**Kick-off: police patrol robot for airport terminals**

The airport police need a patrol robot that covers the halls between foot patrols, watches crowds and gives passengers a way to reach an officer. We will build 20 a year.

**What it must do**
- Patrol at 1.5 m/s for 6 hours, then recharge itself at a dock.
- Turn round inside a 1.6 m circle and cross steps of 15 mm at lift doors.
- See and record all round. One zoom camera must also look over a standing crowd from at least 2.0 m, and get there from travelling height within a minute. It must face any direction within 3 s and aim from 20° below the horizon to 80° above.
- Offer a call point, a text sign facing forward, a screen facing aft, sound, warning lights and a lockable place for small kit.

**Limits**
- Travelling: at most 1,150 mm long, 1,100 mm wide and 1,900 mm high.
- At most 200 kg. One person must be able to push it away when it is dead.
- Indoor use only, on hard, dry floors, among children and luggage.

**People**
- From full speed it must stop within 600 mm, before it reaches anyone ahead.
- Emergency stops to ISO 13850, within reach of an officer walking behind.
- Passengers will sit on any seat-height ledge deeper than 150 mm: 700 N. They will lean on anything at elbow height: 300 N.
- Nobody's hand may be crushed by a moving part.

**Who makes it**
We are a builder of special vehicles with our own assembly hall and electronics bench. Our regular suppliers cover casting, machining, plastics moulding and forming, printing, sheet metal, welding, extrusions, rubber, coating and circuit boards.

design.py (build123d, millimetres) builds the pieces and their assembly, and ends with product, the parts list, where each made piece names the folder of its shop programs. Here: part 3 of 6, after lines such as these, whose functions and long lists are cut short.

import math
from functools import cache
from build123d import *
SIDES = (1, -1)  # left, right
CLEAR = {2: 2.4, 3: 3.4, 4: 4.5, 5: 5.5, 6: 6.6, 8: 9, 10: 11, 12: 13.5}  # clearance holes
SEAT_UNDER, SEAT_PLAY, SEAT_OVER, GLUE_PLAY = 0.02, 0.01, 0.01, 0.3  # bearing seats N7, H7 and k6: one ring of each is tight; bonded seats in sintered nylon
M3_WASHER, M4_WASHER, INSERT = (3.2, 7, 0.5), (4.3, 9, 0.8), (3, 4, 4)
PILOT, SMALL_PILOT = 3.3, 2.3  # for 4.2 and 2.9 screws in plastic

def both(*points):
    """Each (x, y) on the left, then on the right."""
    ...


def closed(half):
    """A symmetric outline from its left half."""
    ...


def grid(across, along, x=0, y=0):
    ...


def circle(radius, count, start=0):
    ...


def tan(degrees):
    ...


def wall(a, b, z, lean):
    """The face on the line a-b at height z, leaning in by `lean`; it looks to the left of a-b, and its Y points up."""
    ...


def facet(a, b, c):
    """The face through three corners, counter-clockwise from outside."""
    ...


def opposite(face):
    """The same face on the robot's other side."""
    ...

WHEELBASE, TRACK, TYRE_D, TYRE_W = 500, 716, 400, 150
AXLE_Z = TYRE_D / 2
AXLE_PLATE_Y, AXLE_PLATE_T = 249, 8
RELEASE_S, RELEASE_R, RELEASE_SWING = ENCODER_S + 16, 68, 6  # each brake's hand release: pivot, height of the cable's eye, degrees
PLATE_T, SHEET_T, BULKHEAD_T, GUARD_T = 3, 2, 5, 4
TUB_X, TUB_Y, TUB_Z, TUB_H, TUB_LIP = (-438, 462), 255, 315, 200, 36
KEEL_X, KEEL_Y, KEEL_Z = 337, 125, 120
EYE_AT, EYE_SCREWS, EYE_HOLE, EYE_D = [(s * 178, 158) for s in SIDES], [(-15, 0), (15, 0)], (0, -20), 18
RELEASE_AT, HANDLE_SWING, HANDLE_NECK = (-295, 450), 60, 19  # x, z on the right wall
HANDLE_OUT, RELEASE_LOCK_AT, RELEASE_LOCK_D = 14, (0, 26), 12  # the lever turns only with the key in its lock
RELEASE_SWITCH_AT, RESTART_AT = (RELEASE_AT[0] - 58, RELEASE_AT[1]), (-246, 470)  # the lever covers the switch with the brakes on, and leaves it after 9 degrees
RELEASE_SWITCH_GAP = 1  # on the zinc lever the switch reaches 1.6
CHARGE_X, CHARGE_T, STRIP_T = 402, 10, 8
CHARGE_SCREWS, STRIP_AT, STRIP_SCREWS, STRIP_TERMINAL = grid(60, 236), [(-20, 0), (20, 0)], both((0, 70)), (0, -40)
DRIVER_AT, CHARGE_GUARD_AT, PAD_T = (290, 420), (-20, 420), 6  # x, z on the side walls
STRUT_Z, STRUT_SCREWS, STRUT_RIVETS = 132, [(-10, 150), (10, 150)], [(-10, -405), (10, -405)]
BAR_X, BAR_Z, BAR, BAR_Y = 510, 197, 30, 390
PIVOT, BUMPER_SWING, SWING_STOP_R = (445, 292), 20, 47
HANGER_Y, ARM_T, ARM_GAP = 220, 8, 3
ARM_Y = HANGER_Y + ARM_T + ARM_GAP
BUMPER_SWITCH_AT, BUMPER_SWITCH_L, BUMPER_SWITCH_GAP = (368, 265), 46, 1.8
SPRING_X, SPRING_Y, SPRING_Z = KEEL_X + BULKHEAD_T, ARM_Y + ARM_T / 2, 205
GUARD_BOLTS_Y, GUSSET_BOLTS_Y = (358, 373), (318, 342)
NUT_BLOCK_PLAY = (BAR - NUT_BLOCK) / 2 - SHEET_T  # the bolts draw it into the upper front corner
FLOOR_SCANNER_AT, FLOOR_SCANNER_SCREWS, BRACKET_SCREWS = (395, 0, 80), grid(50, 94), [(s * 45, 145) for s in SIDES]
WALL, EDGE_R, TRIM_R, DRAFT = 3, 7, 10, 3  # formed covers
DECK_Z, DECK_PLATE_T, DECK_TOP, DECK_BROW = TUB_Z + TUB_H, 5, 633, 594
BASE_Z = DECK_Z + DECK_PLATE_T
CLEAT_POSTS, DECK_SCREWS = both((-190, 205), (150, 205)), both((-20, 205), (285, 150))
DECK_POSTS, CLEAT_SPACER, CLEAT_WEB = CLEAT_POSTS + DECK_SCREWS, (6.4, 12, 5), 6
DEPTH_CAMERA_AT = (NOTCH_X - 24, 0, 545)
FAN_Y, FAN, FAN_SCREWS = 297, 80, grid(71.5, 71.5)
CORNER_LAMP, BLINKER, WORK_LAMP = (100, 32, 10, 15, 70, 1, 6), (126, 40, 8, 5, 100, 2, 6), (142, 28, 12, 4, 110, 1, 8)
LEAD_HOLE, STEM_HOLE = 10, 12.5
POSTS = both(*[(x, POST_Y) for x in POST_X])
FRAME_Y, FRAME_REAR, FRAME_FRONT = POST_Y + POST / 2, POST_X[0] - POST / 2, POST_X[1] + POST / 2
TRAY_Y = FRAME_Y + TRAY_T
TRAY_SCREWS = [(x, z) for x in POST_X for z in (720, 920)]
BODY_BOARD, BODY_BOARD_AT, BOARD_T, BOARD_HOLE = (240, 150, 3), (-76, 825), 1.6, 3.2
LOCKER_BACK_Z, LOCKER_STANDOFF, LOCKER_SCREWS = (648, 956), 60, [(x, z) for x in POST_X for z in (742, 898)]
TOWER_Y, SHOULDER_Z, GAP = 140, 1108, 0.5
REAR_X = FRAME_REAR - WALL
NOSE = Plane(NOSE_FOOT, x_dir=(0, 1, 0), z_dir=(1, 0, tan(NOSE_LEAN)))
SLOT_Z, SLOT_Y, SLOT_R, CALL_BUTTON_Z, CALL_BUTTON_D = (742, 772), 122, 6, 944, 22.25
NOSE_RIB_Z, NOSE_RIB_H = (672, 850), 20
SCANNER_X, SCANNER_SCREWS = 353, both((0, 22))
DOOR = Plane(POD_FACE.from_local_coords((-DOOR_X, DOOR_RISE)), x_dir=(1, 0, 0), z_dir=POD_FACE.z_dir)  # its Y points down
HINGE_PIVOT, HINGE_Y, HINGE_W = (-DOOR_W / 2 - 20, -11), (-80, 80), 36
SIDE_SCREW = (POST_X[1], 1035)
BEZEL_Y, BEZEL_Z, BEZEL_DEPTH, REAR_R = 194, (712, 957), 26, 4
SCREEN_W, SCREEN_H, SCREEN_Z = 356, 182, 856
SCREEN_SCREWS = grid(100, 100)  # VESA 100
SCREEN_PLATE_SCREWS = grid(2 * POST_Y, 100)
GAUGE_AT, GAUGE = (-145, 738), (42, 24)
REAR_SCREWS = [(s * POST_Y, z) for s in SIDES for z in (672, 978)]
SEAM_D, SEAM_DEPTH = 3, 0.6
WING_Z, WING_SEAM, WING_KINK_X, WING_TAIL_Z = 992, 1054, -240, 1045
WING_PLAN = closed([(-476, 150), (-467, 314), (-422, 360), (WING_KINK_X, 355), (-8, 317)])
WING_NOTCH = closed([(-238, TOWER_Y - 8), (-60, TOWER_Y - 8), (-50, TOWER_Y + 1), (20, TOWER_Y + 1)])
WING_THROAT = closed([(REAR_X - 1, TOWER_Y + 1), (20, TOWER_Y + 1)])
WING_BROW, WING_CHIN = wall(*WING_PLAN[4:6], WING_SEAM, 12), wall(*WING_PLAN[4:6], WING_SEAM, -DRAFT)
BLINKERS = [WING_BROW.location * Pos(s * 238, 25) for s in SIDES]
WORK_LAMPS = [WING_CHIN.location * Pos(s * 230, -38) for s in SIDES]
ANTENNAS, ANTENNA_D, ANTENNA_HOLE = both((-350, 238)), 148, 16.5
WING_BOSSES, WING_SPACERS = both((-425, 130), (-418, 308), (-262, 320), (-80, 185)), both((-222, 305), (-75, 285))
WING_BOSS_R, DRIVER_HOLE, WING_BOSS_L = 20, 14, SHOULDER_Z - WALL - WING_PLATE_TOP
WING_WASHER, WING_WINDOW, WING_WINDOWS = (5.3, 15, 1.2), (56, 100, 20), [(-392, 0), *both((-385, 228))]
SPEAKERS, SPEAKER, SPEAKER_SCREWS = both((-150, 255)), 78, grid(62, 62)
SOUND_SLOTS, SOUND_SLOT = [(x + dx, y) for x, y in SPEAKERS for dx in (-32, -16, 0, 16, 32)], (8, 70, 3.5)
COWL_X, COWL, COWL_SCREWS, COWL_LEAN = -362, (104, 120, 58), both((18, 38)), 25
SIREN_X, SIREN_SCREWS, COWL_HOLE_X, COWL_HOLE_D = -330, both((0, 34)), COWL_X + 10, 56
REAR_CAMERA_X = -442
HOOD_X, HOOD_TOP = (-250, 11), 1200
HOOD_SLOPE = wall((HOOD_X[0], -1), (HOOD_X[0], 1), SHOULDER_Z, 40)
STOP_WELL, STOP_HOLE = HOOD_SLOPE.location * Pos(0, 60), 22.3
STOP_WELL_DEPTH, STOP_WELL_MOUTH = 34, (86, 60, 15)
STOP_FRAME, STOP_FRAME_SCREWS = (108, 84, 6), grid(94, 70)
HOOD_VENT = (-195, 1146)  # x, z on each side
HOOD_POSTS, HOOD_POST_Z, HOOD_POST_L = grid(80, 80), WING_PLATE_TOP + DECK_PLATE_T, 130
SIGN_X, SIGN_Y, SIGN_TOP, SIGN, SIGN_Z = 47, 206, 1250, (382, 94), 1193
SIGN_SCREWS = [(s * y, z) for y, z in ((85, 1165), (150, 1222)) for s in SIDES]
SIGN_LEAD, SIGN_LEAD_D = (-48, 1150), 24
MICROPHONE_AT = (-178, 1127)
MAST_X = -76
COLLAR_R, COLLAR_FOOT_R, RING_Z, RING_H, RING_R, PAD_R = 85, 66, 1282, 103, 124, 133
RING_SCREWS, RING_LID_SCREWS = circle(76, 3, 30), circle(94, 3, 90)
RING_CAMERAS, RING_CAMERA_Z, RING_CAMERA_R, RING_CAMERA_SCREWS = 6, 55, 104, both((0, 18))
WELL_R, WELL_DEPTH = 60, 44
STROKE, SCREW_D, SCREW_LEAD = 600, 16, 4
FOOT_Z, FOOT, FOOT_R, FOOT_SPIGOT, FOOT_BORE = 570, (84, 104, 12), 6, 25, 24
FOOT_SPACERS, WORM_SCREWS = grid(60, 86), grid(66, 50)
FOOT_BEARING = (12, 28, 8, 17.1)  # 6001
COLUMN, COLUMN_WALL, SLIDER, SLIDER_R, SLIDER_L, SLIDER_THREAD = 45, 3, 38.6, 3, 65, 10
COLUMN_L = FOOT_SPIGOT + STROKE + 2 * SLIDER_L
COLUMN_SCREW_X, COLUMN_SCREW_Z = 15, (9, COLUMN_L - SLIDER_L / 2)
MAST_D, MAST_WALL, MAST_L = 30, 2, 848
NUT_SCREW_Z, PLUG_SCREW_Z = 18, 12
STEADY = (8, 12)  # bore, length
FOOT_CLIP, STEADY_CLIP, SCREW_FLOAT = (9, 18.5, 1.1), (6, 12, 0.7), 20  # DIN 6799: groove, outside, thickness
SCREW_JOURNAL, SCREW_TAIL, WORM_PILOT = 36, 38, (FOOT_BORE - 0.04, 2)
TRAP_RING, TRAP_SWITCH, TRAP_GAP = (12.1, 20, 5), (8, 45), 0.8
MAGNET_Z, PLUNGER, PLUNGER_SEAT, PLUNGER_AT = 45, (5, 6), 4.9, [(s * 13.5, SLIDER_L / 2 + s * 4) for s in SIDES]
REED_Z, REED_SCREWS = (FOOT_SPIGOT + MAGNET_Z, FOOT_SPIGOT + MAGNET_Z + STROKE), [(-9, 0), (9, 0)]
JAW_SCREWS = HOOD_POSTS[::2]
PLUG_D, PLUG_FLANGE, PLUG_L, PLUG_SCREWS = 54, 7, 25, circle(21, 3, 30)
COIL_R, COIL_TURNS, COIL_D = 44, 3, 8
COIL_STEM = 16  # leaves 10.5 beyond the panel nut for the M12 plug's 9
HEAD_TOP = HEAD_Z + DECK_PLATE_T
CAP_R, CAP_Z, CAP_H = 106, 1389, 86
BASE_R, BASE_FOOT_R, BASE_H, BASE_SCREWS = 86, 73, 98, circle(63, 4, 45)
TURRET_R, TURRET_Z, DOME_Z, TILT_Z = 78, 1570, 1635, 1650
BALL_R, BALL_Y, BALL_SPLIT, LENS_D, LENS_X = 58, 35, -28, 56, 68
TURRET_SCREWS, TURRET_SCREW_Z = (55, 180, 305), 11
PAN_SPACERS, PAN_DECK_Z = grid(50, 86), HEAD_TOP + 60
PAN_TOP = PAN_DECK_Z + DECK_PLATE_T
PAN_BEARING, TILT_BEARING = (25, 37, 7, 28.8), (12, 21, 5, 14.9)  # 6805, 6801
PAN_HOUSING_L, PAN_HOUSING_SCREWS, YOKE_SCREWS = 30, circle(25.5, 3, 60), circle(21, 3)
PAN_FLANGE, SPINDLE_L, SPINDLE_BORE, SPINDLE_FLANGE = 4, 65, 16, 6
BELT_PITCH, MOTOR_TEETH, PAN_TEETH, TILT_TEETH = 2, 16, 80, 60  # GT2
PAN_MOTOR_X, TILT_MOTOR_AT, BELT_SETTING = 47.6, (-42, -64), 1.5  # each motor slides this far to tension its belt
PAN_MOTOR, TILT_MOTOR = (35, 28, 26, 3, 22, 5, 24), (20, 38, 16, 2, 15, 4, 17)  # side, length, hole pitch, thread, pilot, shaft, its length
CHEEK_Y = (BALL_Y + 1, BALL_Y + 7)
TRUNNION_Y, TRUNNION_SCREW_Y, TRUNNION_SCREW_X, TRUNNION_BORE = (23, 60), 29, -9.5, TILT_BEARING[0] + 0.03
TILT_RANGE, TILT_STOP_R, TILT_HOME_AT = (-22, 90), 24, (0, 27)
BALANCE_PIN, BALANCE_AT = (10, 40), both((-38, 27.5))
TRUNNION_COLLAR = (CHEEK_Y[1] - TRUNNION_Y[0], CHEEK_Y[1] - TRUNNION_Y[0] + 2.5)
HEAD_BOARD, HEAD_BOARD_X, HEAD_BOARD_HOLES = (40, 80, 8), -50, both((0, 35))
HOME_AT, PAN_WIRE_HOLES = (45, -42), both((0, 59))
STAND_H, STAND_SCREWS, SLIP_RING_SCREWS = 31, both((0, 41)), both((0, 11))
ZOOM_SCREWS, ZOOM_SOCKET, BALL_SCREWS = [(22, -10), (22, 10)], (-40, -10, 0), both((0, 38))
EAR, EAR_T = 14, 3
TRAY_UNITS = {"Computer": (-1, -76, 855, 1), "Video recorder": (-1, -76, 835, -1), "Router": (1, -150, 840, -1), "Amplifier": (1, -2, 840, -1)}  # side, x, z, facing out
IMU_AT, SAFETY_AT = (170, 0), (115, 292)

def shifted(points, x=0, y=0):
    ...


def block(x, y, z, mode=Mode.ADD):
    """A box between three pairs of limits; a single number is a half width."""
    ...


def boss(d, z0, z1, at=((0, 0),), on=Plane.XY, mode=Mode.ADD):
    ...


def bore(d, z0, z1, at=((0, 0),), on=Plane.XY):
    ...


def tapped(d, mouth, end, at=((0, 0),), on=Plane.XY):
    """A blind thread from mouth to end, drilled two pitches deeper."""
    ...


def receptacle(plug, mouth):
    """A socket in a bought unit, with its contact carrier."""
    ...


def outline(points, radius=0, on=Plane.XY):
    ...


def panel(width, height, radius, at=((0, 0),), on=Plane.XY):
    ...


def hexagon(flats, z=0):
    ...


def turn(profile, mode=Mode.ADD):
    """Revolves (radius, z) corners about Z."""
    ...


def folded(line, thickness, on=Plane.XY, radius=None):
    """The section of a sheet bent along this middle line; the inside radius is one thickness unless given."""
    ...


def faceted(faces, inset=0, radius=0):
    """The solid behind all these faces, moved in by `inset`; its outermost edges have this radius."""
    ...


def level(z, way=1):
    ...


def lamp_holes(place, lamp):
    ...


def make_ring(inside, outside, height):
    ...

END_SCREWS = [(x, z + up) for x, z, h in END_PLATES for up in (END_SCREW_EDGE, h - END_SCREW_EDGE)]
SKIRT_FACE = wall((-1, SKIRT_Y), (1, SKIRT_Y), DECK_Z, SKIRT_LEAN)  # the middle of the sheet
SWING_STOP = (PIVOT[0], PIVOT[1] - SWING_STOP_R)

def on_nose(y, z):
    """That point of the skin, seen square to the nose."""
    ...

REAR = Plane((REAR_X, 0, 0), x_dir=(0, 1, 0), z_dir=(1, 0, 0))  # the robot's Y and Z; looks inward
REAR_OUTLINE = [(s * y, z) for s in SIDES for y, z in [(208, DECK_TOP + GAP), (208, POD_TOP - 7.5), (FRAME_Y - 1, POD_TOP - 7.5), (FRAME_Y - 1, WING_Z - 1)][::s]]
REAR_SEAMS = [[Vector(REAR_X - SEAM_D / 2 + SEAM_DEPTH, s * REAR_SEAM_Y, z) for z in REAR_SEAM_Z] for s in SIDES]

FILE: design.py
@cache
def bezel_form(inset=0):
    rim = [((0, s * BEZEL_Y, 0), (-tan(5), s, 0)) for s in SIDES] + [((0, 0, z), (-tan(5), 0, -s)) for s, z in zip(SIDES, BEZEL_Z)]
    faces = [Plane(Vector(at) + Vector(REAR_X, 0, 0), z_dir=way) for at, way in rim]
    return faceted([*faces, Plane((REAR_X - BEZEL_DEPTH, 0, 0), z_dir=(-1, 0, 0)), REAR.offset(30)], inset, EDGE_R)


@cache
def make_rear_cover():
    with BuildPart() as cover:
        add(bezel_form())
        extrude(outline(REAR_OUTLINE, REAR_R, REAR), WALL)
        add(bezel_form(WALL), mode=Mode.SUBTRACT)
        split(bisect_by=REAR.offset(WALL), keep=Keep.BOTTOM)
        extrude(panel(SCREEN_W, SCREEN_H, REAR_R, [(0, SCREEN_Z)], REAR), -2 * BEZEL_DEPTH, mode=Mode.SUBTRACT)
        extrude(panel(*GAUGE, REAR_R, [GAUGE_AT], REAR), -2 * BEZEL_DEPTH, mode=Mode.SUBTRACT)
        bore(CLEAR[5], 0, WALL, REAR_SCREWS, REAR)
        for low, high in REAR_SEAMS:
            bore(SEAM_D, low.Z, high.Z, [(low.X, low.Y)])
            with Locations(high):
                Sphere(SEAM_D / 2, mode=Mode.SUBTRACT)
    return cover.part


@cache
def make_screen_plate():
    with BuildPart() as plate:
        extrude(panel(2 * FRAME_Y, 130, 6), PLATE_T)
        extrude(panel(170, 64, 10), PLATE_T, mode=Mode.SUBTRACT)
        bore(CLEAR[4], 0, PLATE_T, SCREEN_SCREWS)
        bore(CLEAR[5], 0, PLATE_T, SCREEN_PLATE_SCREWS)
    return plate.part


@cache
def make_screen():
    with BuildPart() as screen:
        extrude(panel(SCREEN_W + 8, SCREEN_H + 6, 3, on=level(4)), BEZEL_DEPTH - WALL - 5)
        boss(12, 0, 4, SCREEN_SCREWS)
        bore(4, 0, 9, SCREEN_SCREWS)
        for plug, x in (("HDMI", 50), ("Micro-Fit 2x1", -50)):
            receptacle(plug, Plane((x, 0, 4), x_dir=(1, 0, 0), z_dir=(0, 0, -1)))
    return screen.part


@cache
def make_battery_gauge():
    with BuildPart() as gauge:
        extrude(panel(GAUGE[0] + 4, GAUGE[1] + 4, 2), 1.5)
        extrude(panel(GAUGE[0] - 0.4, GAUGE[1] - 0.4, REAR_R), -16)
        for s in SIDES:  # spring ears
            edge = s * (GAUGE[0] / 2 - 0.2)
            block((edge - s * 2.4, edge - s * 1.2), 6, (-14, -0.5), Mode.SUBTRACT)
            extrude(outline([(edge, -WALL - 0.2), (edge + s * 0.7, -WALL - 0.2), (edge, -WALL - 5)], on=Plane.XZ), 4, both=True)
    return gauge.part


# ---------------------------------------------------------------- wing

def wing_walls(lean, front):
    return [front if k == 4 else wall(a, b, WING_SEAM, lean) for k, (a, b) in enumerate(zip(WING_PLAN, WING_PLAN[1:] + WING_PLAN[:1]))]


@cache
def wing_top_form(inset=0):
    return faceted([*wing_walls(DRAFT, WING_BROW), level(SHOULDER_Z), level(WING_SEAM - 30, -1)], inset, EDGE_R)


@cache
def wing_bottom_form(inset=0):
    tail = facet((WING_KINK_X, 0, WING_Z), (WING_PLAN[0][0], 0, WING_TAIL_Z), (WING_KINK_X, 100, WING_Z))
    return faceted([*wing_walls(-DRAFT, WING_CHIN), tail, level(WING_Z, -1), level(WING_SEAM + 30)], inset, EDGE_R)


@cache
def make_wing_top():
    with BuildPart() as shell:
        add(wing_top_form())
        add(wing_top_form(WALL), mode=Mode.SUBTRACT)
        split(bisect_by=level(WING_SEAM + GAP))
        extrude(outline(WING_NOTCH, TRIM_R, level(WING_SEAM)), 60, mode=Mode.SUBTRACT)
        through = (SHOULDER_Z - 2 * WALL, SHOULDER_Z)
        bore(ANTENNA_HOLE, *through, ANTENNAS)
        bore(COWL_HOLE_D, *through, [(COWL_HOLE_X, 0)])
        bore(CLEAR[4], *through, shifted(COWL_SCREWS, COWL_X))
        bore(STEM_HOLE, *through, [(REAR_CAMERA_X, 0)])
        for place in BLINKERS:
            lamp_holes(place, BLINKER)
    return shell.part


@cache
def make_wing_bottom():
    with BuildPart() as shell:
        add(wing_bottom_form())
        add(wing_bottom_form(WALL), mode=Mode.SUBTRACT)
        split(bisect_by=level(WING_SEAM), keep=Keep.BOTTOM)
        extrude(outline(WING_THROAT, TRIM_R, level(WING_SEAM)), -70, mode=Mode.SUBTRACT)
        extrude(panel(*SOUND_SLOT, SOUND_SLOTS, level(WING_Z)), 2 * WALL, mode=Mode.SUBTRACT)
        bore(CLEAR[5], WING_Z, WING_Z + 2 * WALL, WING_SPACERS)
        bore(DRIVER_HOLE, WING_Z, WING_SEAM, WING_BOSSES)
        for place in WORK_LAMPS:
            lamp_holes(place, WORK_LAMP)
    return shell.part


@cache
def make_wing_plate():
    with BuildPart() as plate:
        with BuildSketch():
            add(outline(closed([(-440, 100), (-440, 318), (-422, 336), (-245, 336), (-58, 300), (-58, FRAME_Y - 1), (112, FRAME_Y - 1)]), 8))
            add(panel(66, 66, 5, [(MAST_X, 0)]), mode=Mode.SUBTRACT)
            add(panel(76, 170, 12, [(MAST_X + s * 102, 0) for s in SIDES]), mode=Mode.SUBTRACT)  # cable ways
            add(panel(*WING_WINDOW, WING_WINDOWS), mode=Mode.SUBTRACT)
        extrude(amount=DECK_PLATE_T)
        bore(SPEAKER - 8, 0, DECK_PLATE_T, SPEAKERS)
        bore(CLEAR[8], 0, DECK_PLATE_T, POSTS)
        bore(CLEAR[4], 0, DECK_PLATE_T, WING_BOSSES)
        bore(5, 0, DECK_PLATE_T, WING_SPACERS + shifted(HOOD_POSTS, MAST_X))
        bore(4, 0, DECK_PLATE_T, [p for at in SPEAKERS for p in shifted(SPEAKER_SCREWS, *at)] + shifted(SIREN_SCREWS, SIREN_X))
    return plate.part


@cache
def make_wing_boss():
    with BuildPart() as part:
        turn([(0, 14), (PILOT / 2, 14), (PILOT / 2, 0), (6, 0), (7, WING_BOSS_L - 8), (WING_BOSS_R, WING_BOSS_L - 2), (WING_BOSS_R, WING_BOSS_L), (0, WING_BOSS_L)])
    return part.part


@cache
def make_antenna():
    r = ANTENNA_D / 2
    with BuildPart() as antenna:
        with BuildSketch(Plane.XZ):
            with BuildLine():
                Polyline((0, 26), (0, -14), (8, -14), (8, 0), (r - 3, 0), (r - 3, 3), (r, 3), (r, 6))
                RadiusArc((r, 6), (0, 26), -150)
            make_face()
        revolve(axis=Axis.Z)
    return antenna.part


@cache
def make_speaker():
    with BuildPart() as speaker:
        extrude(panel(SPEAKER, SPEAKER, 8), 2)
        turn([(0, 2), (35, 2), (20, 17), (24, 17), (24, 30), (0, 30)])
        turn([(0, 0), (33, 0), (10, 13), (0, 10)], Mode.SUBTRACT)
        bore(CLEAR[4], 0, 2, SPEAKER_SCREWS)
    return speaker.part


@cache
def make_siren():
    with BuildPart() as siren:
        turn([(0, 0), (26, 0), (26, 30), (23, 30), (6, 14), (0, 14)])
        extrude(panel(14, 82, 5), EAR_T)
        bore(CLEAR[4], 0, EAR_T, SIREN_SCREWS)
    return siren.part


COWL_STOP = Plane((30 * tan(COWL_LEAN) - COWL[0] / 2, 0, 30), x_dir=(tan(COWL_LEAN), 0, 1), z_dir=(-1, 0, tan(COWL_LEAN)))


@cache
def make_cowl():
    length, width, height = COWL
    plan = closed([(-length / 2, width / 2 - 16), (-length / 2 + 20, width / 2), (length / 2 - 20, width / 2), (length / 2, width / 2 - 22)])
    faces = [wall(a, b, 0, COWL_LEAN if a[0] == b[0] < 0 else 14) for a, b in zip(plan, plan[1:] + plan[:1])] + [level(height), level(-30, -1)]
    with BuildPart() as cowl:
        add(faceted(faces, 0, 14))
        add(faceted(faces, WALL, 14), mode=Mode.SUBTRACT)
        split(bisect_by=Plane.XY)
        boss(10, 0, height - 5, COWL_SCREWS)
        extrude(panel(40, 4, 1.9, [(-10, z) for z in (14, 23, 32)], Plane.XZ), width, both=True, mode=Mode.SUBTRACT)  # sound slots
        bore(PILOT, 0, 12, COWL_SCREWS)
        bore(STOP_HOLE, -2 * WALL, 1, on=COWL_STOP)
    return cowl.part


@cache
def make_stop_button():
    """22 mm panel mounting."""
    with BuildPart() as button:
        turn([(0, -16), (11, -16), (11, 0), (14.75, 0), (14.75, 11), (9, 11), (9, 20), (15, 24), (15, 35), (11, 39), (0, 39)])
        block(7, 8, (-44, -16))  # contact block
    return button.part


@cache
def make_rear_camera():
    with BuildPart() as camera:
        extrude(panel(22, 28, 4), 12)
        boss(12, -12, 0)
        bore(9, -11, -10, [(0, 6)], Plane.YZ)
    return camera.part

# ---------------------------------------------------------------- hood, sign, collar and ring

@cache
def make_hood():
    rear, front = HOOD_X
    side, corner = wall((rear, TOWER_Y), (front, TOWER_Y), SHOULDER_Z, 5), wall((rear, 95), (rear + 14, TOWER_Y), SHOULDER_Z, 37)
    bevel = wall((rear, TOWER_Y - 7), (front, TOWER_Y - 7), HOOD_TOP - 10, 65)
    faces = [HOOD_SLOPE, level(HOOD_TOP), level(SHOULDER_Z - 30, -1), Plane.YZ.offset(front), *[f for face in (side, corner, bevel) for f in (face, opposite(face))]]
    well = Plane(STOP_WELL)
    with BuildPart() as hood:
        add(faceted(faces))
        add(faceted(faces, WALL), mode=Mode.SUBTRACT)
        extrude(panel(92, 66, 18, on=well), -STOP_WELL_DEPTH - WALL)
        boss(8, -9, -1, STOP_FRAME_SCREWS, well)
        split(bisect_by=level(SHOULDER_Z))
        extrude(panel(92, 66, 18, on=well.offset(-WALL)), -STOP_WELL_DEPTH)
        extrude(panel(*STOP_WELL_MOUTH, on=well), -STOP_WELL_DEPTH, mode=Mode.SUBTRACT)
        bore(SMALL_PILOT, -9, 0, STOP_FRAME_SCREWS, well)
        boss(14, HOOD_POST_Z + HOOD_POST_L, HOOD_TOP - 1, shifted(HOOD_POSTS, MAST_X))
        bore(98, HOOD_TOP - WALL, HOOD_TOP, [(MAST_X, 0)])
        bore(CLEAR[5], HOOD_POST_Z + HOOD_POST_L, HOOD_TOP, shifted(HOOD_POSTS, MAST_X))
        for s in SIDES:
            bore(7, s * (TOWER_Y - 12), s * TOWER_Y, [HOOD_VENT], Plane.XZ)
        bore(STOP_HOLE, -STOP_WELL_DEPTH - WALL, 0, on=well)
        bore(CLEAR[4], front - WALL, front, SIGN_SCREWS[:2], Plane.YZ)
        bore(SIGN_LEAD_D, front - WALL, front, [SIGN_LEAD], Plane.YZ)
    return hood.part


@cache
def make_stop_frame():
    with BuildPart() as frame:
        extrude(panel(*STOP_FRAME), SHEET_T)
        extrude(panel(*STOP_WELL_MOUTH), SHEET_T, mode=Mode.SUBTRACT)
        bore(CLEAR[3], 0, SHEET_T, STOP_FRAME_SCREWS)
    return frame.part


@cache
def sign_form(inset=0):
    sides = [Plane((SIGN_X, s * SIGN_Y, 0), z_dir=(-tan(8), s, 0)) for s in SIDES]
    ends = [Plane((SIGN_X, 0, z), z_dir=(-tan(DRAFT), 0, s)) for s, z in zip(SIDES, (SIGN_TOP, SHOULDER_Z + GAP))]
    return faceted([*sides, *ends, Plane((HOOD_X[1], 0, 0), z_dir=(-1, 0, 0)), Plane.YZ.offset(SIGN_X + 30)], inset, EDGE_R)


@cache
def make_sign_housing():
    with BuildPart() as housing:
        add(sign_form())
        add(sign_form(WALL), mode=Mode.SUBTRACT)
        split(bisect_by=Plane.YZ.offset(SIGN_X - 0.1), keep=Keep.BOTTOM)  # glue line
        bore(CLEAR[4], HOOD_X[1], HOOD_X[1] + WALL, SIGN_SCREWS, Plane.YZ)
        bore(SIGN_LEAD_D, HOOD_X[1], HOOD_X[1] + WALL, [SIGN_LEAD], Plane.YZ)
    return housing.part


@cache
def make_sign_bezel():
    """Drawn in the robot's Y and Z."""
    with BuildPart() as bezel:
        extrude(panel(2 * SIGN_Y, SIGN_TOP - SHOULDER_Z - GAP, EDGE_R, [(0, (SIGN_TOP + SHOULDER_Z + GAP) / 2)]), WALL)
        extrude(panel(SIGN[0] + 1, SIGN[1] + 1, 1.5, [(0, SIGN_Z)]), WALL, mode=Mode.SUBTRACT)
        bore(STEM_HOLE, 0, WALL, [MICROPHONE_AT])
    return bezel.part


@cache
def make_text_sign():
    depth = SIGN_X - HOOD_X[1]
    posts = shifted(SIGN_SCREWS, y=-SIGN_Z)
    with BuildPart() as sign:
        extrude(panel(*SIGN, 1, on=level(depth)), -16)
        boss(10, 0, depth - 16, posts)
        bore(4, 0, 12, posts)
    return sign.part


@cache
def make_microphone():
    with BuildPart() as microphone:
        extrude(panel(36, 26, 3), 12)
        boss(12, -12, 0)
        bore(2, 10, 12, [(0, 0), *circle(6, 6)])
    return microphone.part


@cache
def make_mast_collar():
    high = RING_Z - HOOD_TOP
    with BuildPart() as collar:
        turn([(49, 0), (COLLAR_FOOT_R, 0), (COLLAR_R, 26), (COLLAR_R, high), (COLLAR_R - WALL, high), (COLLAR_R - WALL, 27), (COLLAR_FOOT_R - 1.5, WALL), (49, WALL)])
        boss(14, high - 16, high, RING_SCREWS)
        bore(PILOT, high - 16, high, RING_SCREWS)
        bore(CLEAR[5], 0, WALL, HOOD_POSTS)
        for angle in (0, 60, -60):
            bore(7, -COLLAR_R - 1, WALL + 2 - COLLAR_R, [(0, 44)], Plane.YZ.rotated((0, 0, angle)))  # breather holes
    return collar.part


@cache
def make_camera_ring():
    with BuildPart() as ring:
        boss(2 * RING_R, 0, RING_H)
        with BuildSketch(level(-4)):
            with PolarLocations(0, RING_CAMERAS):
                add(outline(closed([(RING_R - 12, 44), (PAD_R, 27)]), 3))
        extrude(amount=RING_H + 4)
        turn([(PAD_R + 6, RING_H - 9), (PAD_R + 6, RING_H), (RING_R + 1, RING_H)], Mode.SUBTRACT)
        bore(2 * (RING_R - WALL), WALL, RING_H)
        bore(136, 0, WALL)
        boss(11, WALL, RING_H - WALL, RING_LID_SCREWS)
        bore(PILOT, RING_H - WALL - 14, RING_H, RING_LID_SCREWS)
        bore(CLEAR[4], 0, WALL, RING_SCREWS)
        for k in range(RING_CAMERAS):
            angle = (0, 0, k * 360 / RING_CAMERAS)
            posts = shifted(RING_CAMERA_SCREWS, RING_CAMERA_R)
            boss(8, WALL, RING_CAMERA_Z - 13, posts, Plane.XY.rotated(angle))
            bore(SMALL_PILOT, RING_CAMERA_Z - 23, RING_CAMERA_Z - 13, posts, Plane.XY.rotated(angle))
            bore(17, RING_R - 8, PAD_R, [(0, RING_CAMERA_Z)], Plane.YZ.rotated(angle))
    return ring.part


@cache
def make_ring_lid():
    with BuildPart() as lid:
        turn([(18, -WELL_DEPTH - WALL + GAP), (WELL_R + WALL, -WELL_DEPTH - WALL + GAP), (WELL_R + WALL, -WALL), (RING_R - WALL - 0.4, -WALL), (RING_R - WALL - 0.4, 0), (WELL_R + 3, 0),
              (WELL_R, -3), (WELL_R, -WELL_DEPTH), (22, -WELL_DEPTH), (22, 6.5 - WELL_DEPTH), (18, 6.5 - WELL_DEPTH),
              (18, 5 - WELL_DEPTH), (19, 5 - WELL_DEPTH), (19, -WELL_DEPTH), (18, -WELL_DEPTH)])  # the wiper's groove
        bore(CLEAR[4], -WALL, 0, RING_LID_SCREWS)
        bore(STEM_HOLE, -WELL_DEPTH - WALL, -WELL_DEPTH, [(0, COIL_R)])
    return lid.part


@cache
def make_ring_camera():
    """Looks along X."""
    with BuildPart() as camera:
        block(11, 13, 13)
        block(5, 23, (-13, -11))
        boss(16, 11, PAD_R - RING_CAMERA_R - 1, on=Plane.YZ)
        bore(9, PAD_R - RING_CAMERA_R - 2, PAD_R, on=Plane.YZ)
        bore(3.2, -13, -11, RING_CAMERA_SCREWS)
    return camera.part


# ---------------------------------------------------------------- mast

@cache
def make_mast_foot():
    top = FOOT[2] + FOOT_SPIGOT
    with BuildPart() as foot:
        extrude(panel(*FOOT[:2], FOOT_R), FOOT[2])
        extrude(panel(SLIDER, SLIDER, SLIDER_R), top)
        bore(FOOT_BEARING[1] - SEAT_UNDER, top - FOOT_BEARING[2] - 1, top)
        bore(FOOT_BORE, 0, top)
        bore(TRAP_SWITCH[0], -FOOT[0] / 2, 0, [(0, FOOT[2] / 2)], Plane.YZ)
        bore(CLEAR[6], 0, FOOT[2], FOOT_SPACERS)
        bore(CLEAR[5], 0, FOOT[2], WORM_SCREWS)
        for s in SIDES:
            tapped(4, s * SLIDER / 2, s * (SLIDER / 2 - SLIDER_THREAD), [(s * COLUMN_SCREW_X, FOOT[2] + COLUMN_SCREW_Z[0])], Plane.XZ)
    return foot.part


@cache
def make_worm_gearbox():
    with BuildPart() as gearbox:
        extrude(panel(78, 62, 5), -44)
        boss(42, 39, 125, [(-8, -22)], Plane.YZ)  # motor
        boss(WORM_PILOT[0], 0, WORM_PILOT[1])
        chamfer(gearbox.edges().group_by(Axis.Z)[-1], 0.5)
        bore(20.2, -40, WORM_PILOT[1])
        bore(41, -30, -14)
        bore(5, -10, 0, WORM_SCREWS)
    return gearbox.part


@cache
def make_worm_output():
    with BuildPart() as shaft:
        boss(20, -39.8, -1)
        boss(40, -29.8, -14.2)  # worm wheel
        bore(10, -39.8, -1)
        block((4, 6), 4, (-39.8, -1))  # flat
        turn([(0, -1), (6, -1), (3.5, -3.5), (0, -3.5)], Mode.SUBTRACT)  # lead-in
    return shaft.part


LEAD_SCREW_L = STROKE + 45
FOOT_CLIP_Z, STEADY_CLIP_Z = -FOOT_BEARING[2] - SCREW_FLOAT - TRAP_RING[2] - FOOT_CLIP[2], LEAD_SCREW_L + STEADY[1] + 0.2


@cache
def make_lead_screw():
    """Tr16 x 4; Z = 0 is the shoulder that stands on the bearing.

    If the falling cap meets a hand, the screw climbs in its bearing, so that the hand bears only the weight of mast and screw.
    After 5 its ring has left the trap switch, which ends the descent; 17 of its 37 stay in the worm's hub even at the end of its float."""
    with BuildPart() as screw:
        boss(SCREW_D - 0.1, 0, LEAD_SCREW_L)
        boss(FOOT_BEARING[0] - 0.03, -SCREW_JOURNAL, 0)
        boss(9.9, -SCREW_JOURNAL - SCREW_TAIL, -SCREW_JOURNAL)
        chamfer(screw.edges().group_by(Axis.Z)[0], 1.2)
        boss(STEADY[0] - 0.1, LEAD_SCREW_L, STEADY_CLIP_Z + 3)
        block((3.95, 6), 5, (-SCREW_JOURNAL - SCREW_TAIL, -SCREW_JOURNAL - GAP), Mode.SUBTRACT)
        for (groove, outside, thickness), z in ((FOOT_CLIP, FOOT_CLIP_Z), (STEADY_CLIP, STEADY_CLIP_Z)):
            add(Pos(0, 0, z) * make_ring(groove, outside, thickness + 0.05), mode=Mode.SUBTRACT)
    return screw.part


@cache
def make_lead_nut():
    with BuildPart() as nut:
        boss(MAST_D - 2 * MAST_WALL - 0.3, 0, 2 * NUT_SCREW_Z)
        bore(SCREW_D, 0, 2 * NUT_SCREW_Z)
        bore(4, -MAST_D, MAST_D, [(0, NUT_SCREW_Z)], Plane.XZ)
    return nut.part


def screw_steady_profile():
    r, hole, length = MAST_D / 2 - MAST_WALL - 0.3, STEADY[0] / 2, STEADY[1]
    return [(hole, 0), (r - 1, 0), (r, 1), (r, length - 1), (r - 1, length), (hole, length)]


@cache
def make_screw_steady():
    with BuildPart() as steady:
        turn(screw_steady_profile())
    return steady.part


@cache
def make_mast_column():
    with BuildPart() as column:
        extrude(panel(COLUMN, COLUMN, COLUMN_WALL + 1), COLUMN_L)
        extrude(panel(COLUMN - 2 * COLUMN_WALL, COLUMN - 2 * COLUMN_WALL, 1), COLUMN_L, mode=Mode.SUBTRACT)
        for s in SIDES:
            bore(CLEAR[4], 0, s * COLUMN, [(s * COLUMN_SCREW_X, z) for z in COLUMN_SCREW_Z], Plane.XZ)
        bore(3, -COLUMN, 0, [p for z in REED_Z for p in shifted(REED_SCREWS, y=z)], Plane.YZ)
    return column.part


@cache
def make_mast_tube():
    with BuildPart() as tube:
        boss(MAST_D, 0, MAST_L)
        bore(MAST_D - 2 * MAST_WALL, 0, MAST_L)
        bore(CLEAR[4], -MAST_D, MAST_D, [(0, NUT_SCREW_Z), (0, MAST_L - PLUG_SCREW_Z)], Plane.XZ)
    return tube.part


CARRIER_BORE, GUIDE_BORE, CARRIER_SINK, MAGNET_SEAT = MAST_D + 0.2, MAST_D + 0.3, 9.6, (5.9, 3.2)
PLUNGER_FACES = [Plane.YZ.rotated((0, 0, angle)).offset(SLIDER / 2) for angle in (0, 90)]


@cache
def make_mast_carrier():
    with BuildPart() as carrier:
        extrude(panel(SLIDER, SLIDER, SLIDER_R), SLIDER_L)
        bore(CARRIER_BORE, 0, SLIDER_L)
        with Locations(*[Plane((0, s * SLIDER / 2, NUT_SCREW_Z), z_dir=(0, s, 0)) for s in SIDES]):
            CounterSinkHole(CLEAR[4] / 2, CARRIER_SINK / 2, 8, 90)
        bore(MAGNET_SEAT[0], -SLIDER / 2, MAGNET_SEAT[1] - SLIDER / 2, [(0, MAGNET_Z)], Plane.YZ)
        for face in PLUNGER_FACES:
            bore(PLUNGER_SEAT, -PLUNGER[1], 0, PLUNGER_AT, face)
    return carrier.part


@cache
def make_plunger():
    """Its sprung ball, 1 proud when free, holds the carrier in one corner of the column whatever the bore measures."""
    d, length = PLUNGER
    with BuildPart() as plunger:
        boss(d, -length, 0)
        with Locations((0, 0, (COLUMN - SLIDER) / 2 - COLUMN_WALL - 2)):
            Sphere(2)
    return plunger.part


@cache
def make_mast_guide():
    with BuildPart() as guide:
        extrude(panel(SLIDER, SLIDER, SLIDER_R), SLIDER_L)
        bore(GUIDE_BORE, 0, SLIDER_L)
        for s in SIDES:
            tapped(4, s * SLIDER / 2, s * (SLIDER / 2 - SLIDER_THREAD), [(s * COLUMN_SCREW_X, SLIDER_L / 2)], Plane.XZ)
    return guide.part


@cache
def make_mast_jaw():
    with BuildPart() as jaw:
        half = COLUMN / 2
        extrude(outline([(-54, 1), (-half - 0.1, 1), (-half - 0.1, half), (half + 0.1, half), (half + 0.1, 1), (54, 1), (54, 50), (-54, 50)], 2), DECK_PLATE_T)
        bore(CLEAR[5], 0, DECK_PLATE_T, JAW_SCREWS)
    return jaw.part


@cache
def make_reed_switch():
    with BuildPart() as switch:
        extrude(panel(28, 14, 2), 3)
        block(4, 7, (3, 7))
        bore(CLEAR[3], 0, 3, REED_SCREWS)
    return switch.part


def mast_plug_profile():
    r = MAST_D / 2 - MAST_WALL - 0.15
    return [(0, -PLUG_L), (r - 1, -PLUG_L), (r, 1 - PLUG_L), (r, 0), (PLUG_D / 2 - 0.5, 0), (PLUG_D / 2, 0.5), (PLUG_D / 2, PLUG_FLANGE - 0.5), (PLUG_D / 2 - 0.5, PLUG_FLANGE), (0, PLUG_FLANGE)]


@cache
def make_mast_plug():
    with BuildPart() as plug:
        turn(mast_plug_profile())
        bore(4, 0, PLUG_FLANGE, PLUG_SCREWS)
        bore(4, -MAST_D, MAST_D, [(0, -PLUG_SCREW_Z)], Plane.XZ)
    return plug.part


@cache
def make_coil_end():
    """The coiled lead's moulded elbow, with an M12 bulkhead stem."""
    with BuildPart() as elbow:
        boss(18, 0, 15)
        boss(12, 0, 16, [(0, 8)], Plane.YZ)
        boss(12, -COIL_STEM, 0)
    return elbow.part


# ---------------------------------------------------------------- head

@cache
def make_head_plate():
    with BuildPart() as plate:
        boss(150, 0, DECK_PLATE_T)
        bore(CLEAR[4], 0, DECK_PLATE_T, PLUG_SCREWS)
        bore(4, 0, DECK_PLATE_T, BASE_SCREWS + PAN_SPACERS)
        bore(STEM_HOLE, 0, DECK_PLATE_T, [(0, COIL_R)])
    return plate.part


@cache
def make_mast_cap():
    seat = HEAD_TOP - CAP_Z
    with BuildPart() as cap:
        turn([(0, 0), (CAP_R - 2, 0), (CAP_R, 2), (CAP_R, CAP_H - 18), (CAP_R - 16, CAP_H), (0, CAP_H)])
        extrude(outline([(80, 0), (CAP_R + 3, 0), (CAP_R + 3, CAP_H - 18), (CAP_R - 13, CAP_H), (80, CAP_H)], on=Plane.XZ), 22, both=True)  # front pad
        turn([(0, 0), (CAP_R - WALL, 0), (CAP_R - WALL, CAP_H - 19), (CAP_R - 17, CAP_H - WALL), (72, CAP_H - WALL), (72, seat), (56, seat), (56, CAP_H), (0, CAP_H)], Mode.SUBTRACT)
        bore(CLEAR[4], seat, CAP_H, BASE_SCREWS)
    return cap.part


@cache
def make_camera_base():
    with BuildPart() as base:
        with BuildSketch(Plane.XZ):
            with BuildLine():
                Polyline((BASE_FOOT_R - 2, WALL), (56, WALL), (56, 0), (BASE_FOOT_R, 0))
                RadiusArc((BASE_FOOT_R, 0), (BASE_R, 60), -145)
                Polyline((BASE_R, 60), (BASE_R, BASE_H - 2), (BASE_R - 2, BASE_H), (TURRET_R + 1, BASE_H), (TURRET_R + 1, BASE_H - WALL), (BASE_R - WALL, BASE_H - 6), (BASE_R - WALL, 60))
                RadiusArc((BASE_R - WALL, 60), (BASE_FOOT_R - 2, WALL), 142)
            make_face()
        revolve(axis=Axis.Z)
        bore(CLEAR[4], 0, WALL, BASE_SCREWS)
    return base.part


@cache
def make_slip_ring_stand():
    """Hangs under the pan deck, and lifts out with it."""
    floor, feet = STAND_H - WALL / 2, PAN_DECK_Z - HEAD_TOP - WALL / 2
    with BuildPart() as stand:
        extrude(folded([(-47, feet), (-33, feet), (-33, floor), (33, floor), (33, feet), (47, feet)], WALL, Plane.YZ, 1), 7, both=True)
        boss(30, STAND_H - 9, STAND_H)
        bore(11, 0, STAND_H)
        bore(SMALL_PILOT, STAND_H - 9, STAND_H, SLIP_RING_SCREWS)
        bore(CLEAR[4], feet - WALL, feet + WALL, STAND_SCREWS)
    return stand.part


@cache
def make_slip_ring_stator():
    with BuildPart() as stator:
        boss(28, 0, 2)
        boss(12.5, 2, 28)
        bore(6.2, 18, 28)
        bore(3.2, 0, 2, SLIP_RING_SCREWS)
    return stator.part


@cache
def make_slip_ring_rotor():
    with BuildPart() as rotor:
        boss(6, 18.2, 36)
    return rotor.part


@cache
def make_pan_deck():
    with BuildPart() as deck:
        boss(2 * TURRET_R - 4, 0, DECK_PLATE_T)
        bore(34, 0, DECK_PLATE_T)
        bore(PAN_MOTOR[4] + BELT_SETTING, 0, DECK_PLATE_T, [(PAN_MOTOR_X, 0)])
        bore(22, 0, DECK_PLATE_T, PAN_WIRE_HOLES)
        bore(CLEAR[4], 0, DECK_PLATE_T, PAN_SPACERS)
        bore(3 + BELT_SETTING, 0, DECK_PLATE_T, grid(PAN_MOTOR[2], PAN_MOTOR[2], PAN_MOTOR_X))
        bore(CLEAR[3], 0, DECK_PLATE_T, PAN_HOUSING_SCREWS)
        bore(3, 0, DECK_PLATE_T, shifted(HEAD_BOARD_HOLES, HEAD_BOARD_X))
        bore(4, 0, DECK_PLATE_T, STAND_SCREWS)
        bore(8.4, 0, DECK_PLATE_T, [HOME_AT])
    return deck.part


def pan_housing_profile():
    seat, wide = (PAN_BEARING[1] + SEAT_PLAY) / 2, PAN_BEARING[2]
    return [(seat + 0.4, 0), (29, 0), (29.5, 0.5), (29.5, PAN_FLANGE - 0.5), (29, PAN_FLANGE), (22, PAN_FLANGE), (22, PAN_HOUSING_L - 0.5), (21.5, PAN_HOUSING_L), (seat + 0.4, PAN_HOUSING_L), (seat, PAN_HOUSING_L - 0.4),
            (seat, PAN_HOUSING_L - wide), (16.8, PAN_HOUSING_L - wide), (16.8, wide), (seat, wide), (seat, 0.4)]


@cache
def make_pan_housing():
    with BuildPart() as housing:
        turn(pan_housing_profile())
        bore(3, 0, PAN_FLANGE, PAN_HOUSING_SCREWS)
    return housing.part


def pan_spindle_profile():
    hole, seat, shoulder = SPINDLE_BORE / 2, (PAN_BEARING[0] + SEAT_OVER) / 2, PAN_TOP + PAN_HOUSING_L - TURRET_Z
    return [(hole + 0.5, -SPINDLE_L), (seat - 0.5, -SPINDLE_L), (seat - 0.03, 1 - SPINDLE_L), (seat - 0.03, shoulder - PAN_HOUSING_L - 1), (seat, shoulder - PAN_HOUSING_L),
            (seat, shoulder), (14.2, shoulder), (14.2, -SPINDLE_FLANGE), (26.5, -SPINDLE_FLANGE),
            (27, 0.5 - SPINDLE_FLANGE), (27, -0.5), (26.5, 0), (hole + 1, 0), (hole, -1), (hole, 0.5 - SPINDLE_L)]


@cache
def make_pan_spindle():
    with BuildPart() as spindle:
        turn(pan_spindle_profile())
        bore(4, -SPINDLE_FLANGE, 0, YOKE_SCREWS)
    return spindle.part


def pan_spacer_profile():
    hole, r, length = PAN_BEARING[0] / 2 + 0.1, PAN_BEARING[3] / 2, PAN_HOUSING_L - 2 * PAN_BEARING[2]
    return [(hole + 0.3, 0), (r - 0.3, 0), (r, 0.3), (r, length), (hole, length), (hole, 0.3)]


@cache
def make_pan_spacer():
    with BuildPart() as spacer:
        turn(pan_spacer_profile())
    return spacer.part


@cache
def make_head_board():
    with BuildPart() as board:
        extrude(panel(*HEAD_BOARD), BOARD_T)
        bore(BOARD_HOLE, 0, BOARD_T, HEAD_BOARD_HOLES)
    return board.part


@cache
def make_stepper(motor):
    side, length, pitch, thread, pilot, shaft, _ = motor
    with BuildPart() as case:
        block(side / 2, side / 2, (-length, 0))
        chamfer(case.edges().filter_by(Axis.Z), side / 20)
        boss(pilot, 0, 1)
        bore(shaft + 0.2, -4, 1.5)
        bore(side / 2 + 0.4, 4 - length, -4)
        bore(thread, 1 - 2 * thread, 0, grid(pitch, pitch))
    return case.part


@cache
def make_stepper_rotor(motor):
    side, length, *_, shaft, reach = motor
    with BuildPart() as rotor:
        boss(side / 2, 4.2 - length, -4.2)
        boss(shaft, -5, reach)
    return rotor.part


def pulley_r(teeth):
    return teeth * BELT_PITCH / math.tau - 0.25


PULLEY_HUB, PULLEY_FACE = 7, 9


@cache
def make_pulley(teeth, hole, hub, collar=0):
    """The belt runs at Z = 0; the hub, with its set screw along X, lies above."""
    r, half = pulley_r(teeth), PULLEY_FACE / 2
    with BuildPart() as pulley:
        with BuildSketch():
            Circle(r)
            with PolarLocations(r, teeth):
                Rectangle(1.5, 1.1, mode=Mode.SUBTRACT)
        extrude(amount=half - 1, both=True)
        for s in SIDES:
            boss(2 * r + 3.3, s * (half - 1), s * half)
        boss(hub, half, half + PULLEY_HUB)
        if collar:
            boss(hole + 3.4, half, half + PULLEY_HUB + collar)
        bore(hole, -half, half + PULLEY_HUB + collar)
        bore(3, 0, hub, [(0, half + PULLEY_HUB / 2)], Plane.YZ)
    return pulley.part


@cache
def make_set_screw(d, length):
    with BuildPart() as screw:
        turn([(0, -length), (d / 2 - 0.5, -length), (d / 2, 0.5 - length), (d / 2, 0), (0, 0)])
        extrude(hexagon(d / 2), -2, mode=Mode.SUBTRACT)
    return screw.part


@cache
def make_belt(teeth, span):
    """The large pulley stands at the origin, the motor's on +X."""
    lean = (pulley_r(teeth) - pulley_r(MOTOR_TEETH)) / span
    rise = math.sqrt(1 - lean ** 2)
    with BuildPart() as belt:
        with BuildSketch():
            for back, mode in ((0.8, Mode.ADD), (0, Mode.SUBTRACT)):
                large, small = pulley_r(teeth) + back, pulley_r(MOTOR_TEETH) + back
                a, b = both((large * lean, large * rise)), both((span + small * lean, small * rise))
                with BuildLine():
                    ThreePointArc(a[0], (-large, 0), a[1])
                    Line(a[1], b[1])
                    ThreePointArc(b[1], (span + small, 0), b[0])
                    Line(b[0], a[0])
                make_face(mode=mode)
        extrude(amount=3, both=True)
    return belt.part


TURRET_LUGS = [Plane.YZ.rotated((0, 0, angle)) for angle in TURRET_SCREWS]


@cache
def make_yoke():
    axis = TILT_Z - TURRET_Z
    motor = (TILT_MOTOR_AT[0], axis + TILT_MOTOR_AT[1])
    inner, outer = CHEEK_Y
    with BuildPart() as yoke:
        boss(2 * TURRET_R, 0, 4)
        for s in SIDES:
            extrude(outline([(-59, 1), (56, 1), (56, axis - 8), (26, axis + 36), (-26, axis + 36), (-56, axis - 8)], on=Plane.XZ.offset(s * inner)), s * (outer - inner))
        boss(2 * (TURRET_R - WALL - 1), 0, 200, mode=Mode.INTERSECT)
        for lug in TURRET_LUGS:  # the turret touches only these, and springs over them
            extrude(panel(12, 16, 2, [(0, 9)], lug.offset(TURRET_R)), -15)
        boss(2 * (TURRET_R - WALL - 0.3), 0, 200, mode=Mode.INTERSECT)
        for s in SIDES:
            bore(TILT_BEARING[1] + SEAT_PLAY, s * (outer - TILT_BEARING[2]), s * outer, [(0, axis)], Plane.XZ)
        bore(7, -outer, -inner, shifted(ZOOM_SCREWS, y=axis), Plane.XZ)  # way to the camera's screws
        bore(3.2, inner, outer, [(TILT_STOP_R, axis)], Plane.XZ)
        bore(INSERT[1], outer - INSERT[2], outer, [(TILT_STOP_R, axis)], Plane.XZ)
        bore(SMALL_PILOT, inner, outer, shifted(REED_SCREWS, TILT_HOME_AT[0], axis + TILT_HOME_AT[1]), Plane.XZ)
        bore(18, -outer, outer, [(0, axis)], Plane.XZ)
        with BuildSketch(Plane.XZ.offset(-outer)):
            for d, at in ((TILT_MOTOR[4] + 0.4, [motor]), (CLEAR[2], grid(TILT_MOTOR[2], TILT_MOTOR[2], *motor))):
                with Locations(*at):
                    SlotCenterToCenter(BELT_SETTING, d, rotation=math.degrees(math.atan2(*TILT_MOTOR_AT[::-1])))
        extrude(amount=outer - inner, mode=Mode.SUBTRACT)
        bore(9, 0, 4, circle(math.hypot(*PAN_SPACERS[0]), 1, -72))  # turned over each pan deck screw, so that the whole mechanism lifts out
        block(8, (-outer, -inner), (4, 18), Mode.SUBTRACT)  # way for the camera's lead
        bore(SPINDLE_BORE + 2, 0, 4)
        bore(CLEAR[4], 0, 4, YOKE_SCREWS)
        bore(6.2, 0, 3, [HOME_AT])
        for lug in TURRET_LUGS:
            bore(SMALL_PILOT, TURRET_R - 12, TURRET_R, [(0, TURRET_SCREW_Z)], lug)
    return yoke.part


def trunnion_profile(hole, length):
    """From the end inside the ball."""
    r, (collar, top) = (TILT_BEARING[0] + SEAT_OVER) / 2, TRUNNION_COLLAR
    shaft = [(hole / 2, 0), (r - 0.5, 0), (r, 1), (r, collar), (7.3, collar), (7.3, top)]
    return shaft + ([(hole / 2, length)] if hole else [(3.98, top), (3.98, length - 0.5), (3.5, length), (0, length)])


DRIVE_TRUNNION, HOLLOW_TRUNNION = (0, TRUNNION_Y[1] - TRUNNION_Y[0]), (7, TRUNNION_COLLAR[1])


@cache
def make_drive_trunnion():
    with BuildPart() as trunnion:
        turn(trunnion_profile(*DRIVE_TRUNNION))
        bore(3, -7, 7, [(0, TRUNNION_SCREW_Y - TRUNNION_Y[0])], Plane.YZ)
    return trunnion.part


@cache
def make_hollow_trunnion():
    with BuildPart() as trunnion:
        turn(trunnion_profile(*HOLLOW_TRUNNION))
        bore(3, -7, 0, [(0, TRUNNION_SCREW_Y - TRUNNION_Y[0])], Plane.YZ)
    return trunnion.part


def ball(inset):
    with BuildPart() as body:
        Sphere(BALL_R - inset, rotation=(90, 0, 90))
        block(BALL_R, BALL_Y - inset, BALL_R, Mode.INTERSECT)
    return body.part


@cache
def make_camera_ball():
    with BuildPart() as shell:
        add(ball(0))
        boss(LENS_D, 0, LENS_X, on=Plane.YZ)
        add(ball(2.5), mode=Mode.SUBTRACT)
        split(bisect_by=Plane.YZ.offset(BALL_SPLIT))
        for s in SIDES:
            boss(22, s * TRUNNION_Y[0], s * (BALL_Y - 1), on=Plane.XZ)
            boss(14.6, s * (BALL_Y - 1), s * (CHEEK_Y[0] - 0.3), on=Plane.XZ)
            extrude(outline([(BALL_SPLIT, s * 33), (BALL_SPLIT + 12, s * 33), (BALL_SPLIT + 12, s * 54), (BALL_SPLIT, s * 49.5)], on=Plane.XZ), 4, both=True)
        boss(10, 1 - BALL_Y, -19, ZOOM_SCREWS, Plane.XZ)
        bore(6.5, -BALL_Y, -22, ZOOM_SCREWS, Plane.XZ)
        bore(CLEAR[3], -22, -19, ZOOM_SCREWS, Plane.XZ)
        bore(TRUNNION_BORE, -CHEEK_Y[1], CHEEK_Y[1], on=Plane.XZ)
        for d, end in ((3.2, 0), (6.5, TRUNNION_SCREW_X)):
            bore(d, -12, end, [(s * TRUNNION_SCREW_Y, 0) for s in SIDES], Plane.YZ)
        with BuildSketch(Plane.XZ.offset(BALL_Y)):  # the stop screw runs in this slot
            short = math.degrees(0.5 / TILT_STOP_R)
            with BuildLine(mode=Mode.PRIVATE) as swing:
                CenterArc((0, 0), TILT_STOP_R, short - TILT_RANGE[1], TILT_RANGE[1] - TILT_RANGE[0] - 2 * short)
            SlotArc(swing.wire(), 4)
        extrude(amount=-3, mode=Mode.SUBTRACT)
        boss(10, BALL_Y - 5, BALL_Y - 1, [TILT_HOME_AT], Plane.XZ)
        bore(6.2, BALL_Y - 3, BALL_Y, [TILT_HOME_AT], Plane.XZ)
        bore(42, 40, LENS_X, on=Plane.YZ)
        bore(48.4, LENS_X - 4, LENS_X, on=Plane.YZ)
        bore(SMALL_PILOT, BALL_SPLIT, BALL_SPLIT + 10, BALL_SCREWS, Plane.YZ)
    return shell.part


@cache
def make_ball_back():
    with BuildPart() as shell:
        add(ball(0))
        add(ball(2.5), mode=Mode.SUBTRACT)
        boss(10, -BALL_R, BALL_SPLIT, BALL_SCREWS, Plane.YZ)
        for x, z in BALANCE_AT:  # cradles of the two weights that balance the lens
            block((-BALL_R, x), 14, (z - 3.5, z + 3.5))
        add(ball(0), mode=Mode.INTERSECT)
        bore(BALANCE_PIN[0] + 0.1, -BALANCE_PIN[1] / 2, BALANCE_PIN[1] / 2, BALANCE_AT, Plane.XZ)
        split(bisect_by=Plane.YZ.offset(BALL_SPLIT), keep=Keep.BOTTOM)
        bore(6.5, -BALL_R, BALL_SPLIT - 2.5, BALL_SCREWS, Plane.YZ)
        bore(3.2, -BALL_R, BALL_SPLIT, BALL_SCREWS, Plane.YZ)
    return shell.part


@cache
def make_zoom_camera():
    with BuildPart() as camera:
        block((ZOOM_SOCKET[0], 34), 19, 21)
        boss(34, 34, 62, on=Plane.YZ)
        bore(26, 60, 62, on=Plane.YZ)
        bore(3, -19, -13, ZOOM_SCREWS, Plane.XZ)
        receptacle("JST GH 6", Plane(ZOOM_SOCKET, x_dir=(0, 0, 1), z_dir=(-1, 0, 0)))
    return camera.part


@cache
def make_turret():
    rise = DOME_Z - TURRET_Z
    with BuildPart() as turret:
        with BuildSketch(Plane.XZ):
            with BuildLine():
                Polyline((TURRET_R - WALL, rise), (TURRET_R - WALL, -2), (TURRET_R, -2), (TURRET_R, rise))
                RadiusArc((TURRET_R, rise), (0, rise + TURRET_R), -TURRET_R)
                Line((0, rise + TURRET_R), (0, rise + TURRET_R - WALL))
                RadiusArc((0, rise + TURRET_R - WALL), (TURRET_R - WALL, rise), TURRET_R - WALL)
            make_face()
        revolve(axis=Axis.Z)
        extrude(panel(2 * BALL_Y + 3, 200, 26, [(0, 128)], Plane.YZ.offset(-LENS_D / 2 - 2)), 2 * TURRET_R, mode=Mode.SUBTRACT)  # the ball's window: the lens can look straight up
        for lug in TURRET_LUGS:
            bore(3.2, TURRET_R - 2 * WALL, TURRET_R, [(0, TURRET_SCREW_Z)], lug)
    return turret.part


# ---------------------------------------------------------------- places

FLIP, ABOUT = Rot(180, 0, 0), Rot(0, 0, 180)
HERE, TWICE, OVER = [Location()], [Location(), ABOUT], [Location(), FLIP]
AT = {}


def fit(name, shape, places):
    AT[name] = places
    return [place * shape for place in places]


def facing(point, way, across=None):
    return Plane(point, x_dir=across, z_dir=way).location


def upright(point, way):
    """Looks level along `way`, with its Y up."""
    return facing(point, way, (-way[1], way[0], 0))


def spread(frames, z=0, points=((0, 0),), then=Location()):
    """A pattern of places at height z in each frame."""
    return [frame * Pos(x, y, z) * then for frame in frames for x, y in points]


def on_doors(z, points=((0, 0),), then=Location()):
    return [door * Pos(x, s * y, z) * then for s, door in zip(SIDES, DOORS) for x, y in points]


def on_tray(name):
    side, x, z, out = TRAY_UNITS[name]
    return [upright((x, side * (TRAY_Y if out > 0 else FRAME_Y), z), (0, side * out, 0))]


def set_screw_in(pulley, hub):
    return pulley * facing((hub / 2, 0, (PULLEY_FACE + PULLEY_HUB) / 2), (1, 0, 0))


WHEELS = {"front left": (1, 1), "front right": (1, -1), "rear left": (-1, 1), "rear right": (-1, -1)}
DRIVES = [upright((i * WHEELBASE / 2, j * AXLE_PLATE_Y, AXLE_Z), (0, j, 0)) for i, j in WHEELS.values()]
CLAMPS = [drive * Plane.XZ.location for drive in DRIVES]
BULKHEADS = [upright((s * KEEL_X, 0, 0), (s, 0, 0)) for s in SIDES]
SPRING_SEATS = spread(BULKHEADS[:1], BULKHEAD_T, [(s * SPRING_Y, SPRING_Z) for s in SIDES])
PIVOTS, SWING_STOPS = ([upright((x, s * (HANGER_Y + ARM_T), z), (0, s, 0)) for s in SIDES] for x, z in (PIVOT, SWING_STOP))
BUMPER_SWITCH = [upright((BUMPER_SWITCH_AT[0], BUMPER_SWITCH_GAP - ARM_Y, BUMPER_SWITCH_AT[1]), (0, 1, 0))]
FLOOR_SCANNER = [Pos(FLOOR_SCANNER_AT)]
STIRRUPS = spread(DRIVES, RELEASE_S)
RELEASE = [upright((RELEASE_AT[0], -TUB_Y, RELEASE_AT[1]), (0, -1, 0))]
RELEASE_SWITCH_SEAT, RESTART = ([upright((x, -TUB_Y, z), (0, -1, 0))] for x, z in (RELEASE_SWITCH_AT, RESTART_AT))
RELEASE_SWITCH = spread(RELEASE_SWITCH_SEAT, HANDLE_OUT - RELEASE_SWITCH_GAP - BUMPER_SWITCH_L)
EYES = spread(BULKHEADS, BULKHEAD_T, EYE_AT)
SKIRTS = [side * SKIRT_FACE.location for side in TWICE]

GUARD_BOLTS = [place for s in SIDES for place in [upright((BAR_X, s * y, BAR_Z + NUT_BLOCK_PLAY), (1, 0, 0)) for y in GUARD_BOLTS_Y]
               + [Pos(BAR_X + NUT_BLOCK_PLAY, s * y, BAR_Z) for y in GUSSET_BOLTS_Y]]
STRIPS = spread(HERE, TUB_Z - CHARGE_T - STRIP_T, shifted(STRIP_AT, CHARGE_X))
DRIVERS = [facing((DRIVER_AT[0], s * (TUB_Y - PLATE_T - PAD_T), DRIVER_AT[1]), (0, -s, 0), (1, 0, 0)) for s in SIDES]
CHARGE_GUARD = [facing((CHARGE_GUARD_AT[0], TUB_Y - PLATE_T - PAD_T, CHARGE_GUARD_AT[1]), (0, -1, 0), (0, 0, 1))]
WALL_UNITS = {"Motor driver": DRIVERS, "Charge guard": CHARGE_GUARD}
END_FIXINGS = [upright((x, s * TUB_Y, z), (0, s, 0)) for s in SIDES for x, z in END_SCREWS]
STRUT_FIXINGS = [upright((x, s * KEEL_Y, z), (0, s, 0)) for s in SIDES for x, z in STRUT_SCREWS]
FANS = spread(HERE, BASE_Z, both((0, FAN_Y)))
IMU, SAFETY = spread(HERE, BASE_Z, [IMU_AT]), spread(HERE, BASE_Z, [SAFETY_AT])
DEPTH_CAMERA = [upright(DEPTH_CAMERA_AT, (1, 0, 0))]
BOARD = [upright((BODY_BOARD_AT[0], TRAY_Y + 10, BODY_BOARD_AT[1]), (0, 1, 0))]
SCREEN = [upright((FRAME_REAR, 0, SCREEN_Z), (-1, 0, 0))]
SCANNER = [Pos(SCANNER_X, 0, NOSE_RIB_Z[0] + NOSE_RIB_H)]
CALL_BUTTON = spread([NOSE.location], 0, [on_nose(0, CALL_BUTTON_Z)])
DOORS = [DOOR.location, opposite(DOOR).location]
HINGES = on_doors(HINGE_PIVOT[1], [(HINGE_PIVOT[0], y) for y in HINGE_Y], Rot(90, 0, 0))
CLEATS = [Pos(x + (CLEAT_WEB + CLEAT_SPACER[1]) / 2 + GAP, y, DECK_TOP) * TWICE[y < 0] for x, y in CLEAT_POSTS]
TRAY_SLOTS = [facing((x, s * FRAME_Y, z), (0, s, 0), (0, 0, 1)) for s in SIDES for x, z in TRAY_SCREWS]
LOCKER_FIXINGS = [facing((x, TRAY_Y, z), (0, 1, 0), (0, 0, 1)) for x, z in LOCKER_SCREWS]
SIDE_SLOTS = [facing((SIDE_SCREW[0], s * FRAME_Y, SIDE_SCREW[1]), (0, s, 0), (0, 0, 1)) for s in SIDES]
SCREEN_SLOTS = spread(SCREEN, 0, SCREEN_PLATE_SCREWS, Rot(0, 0, 90))
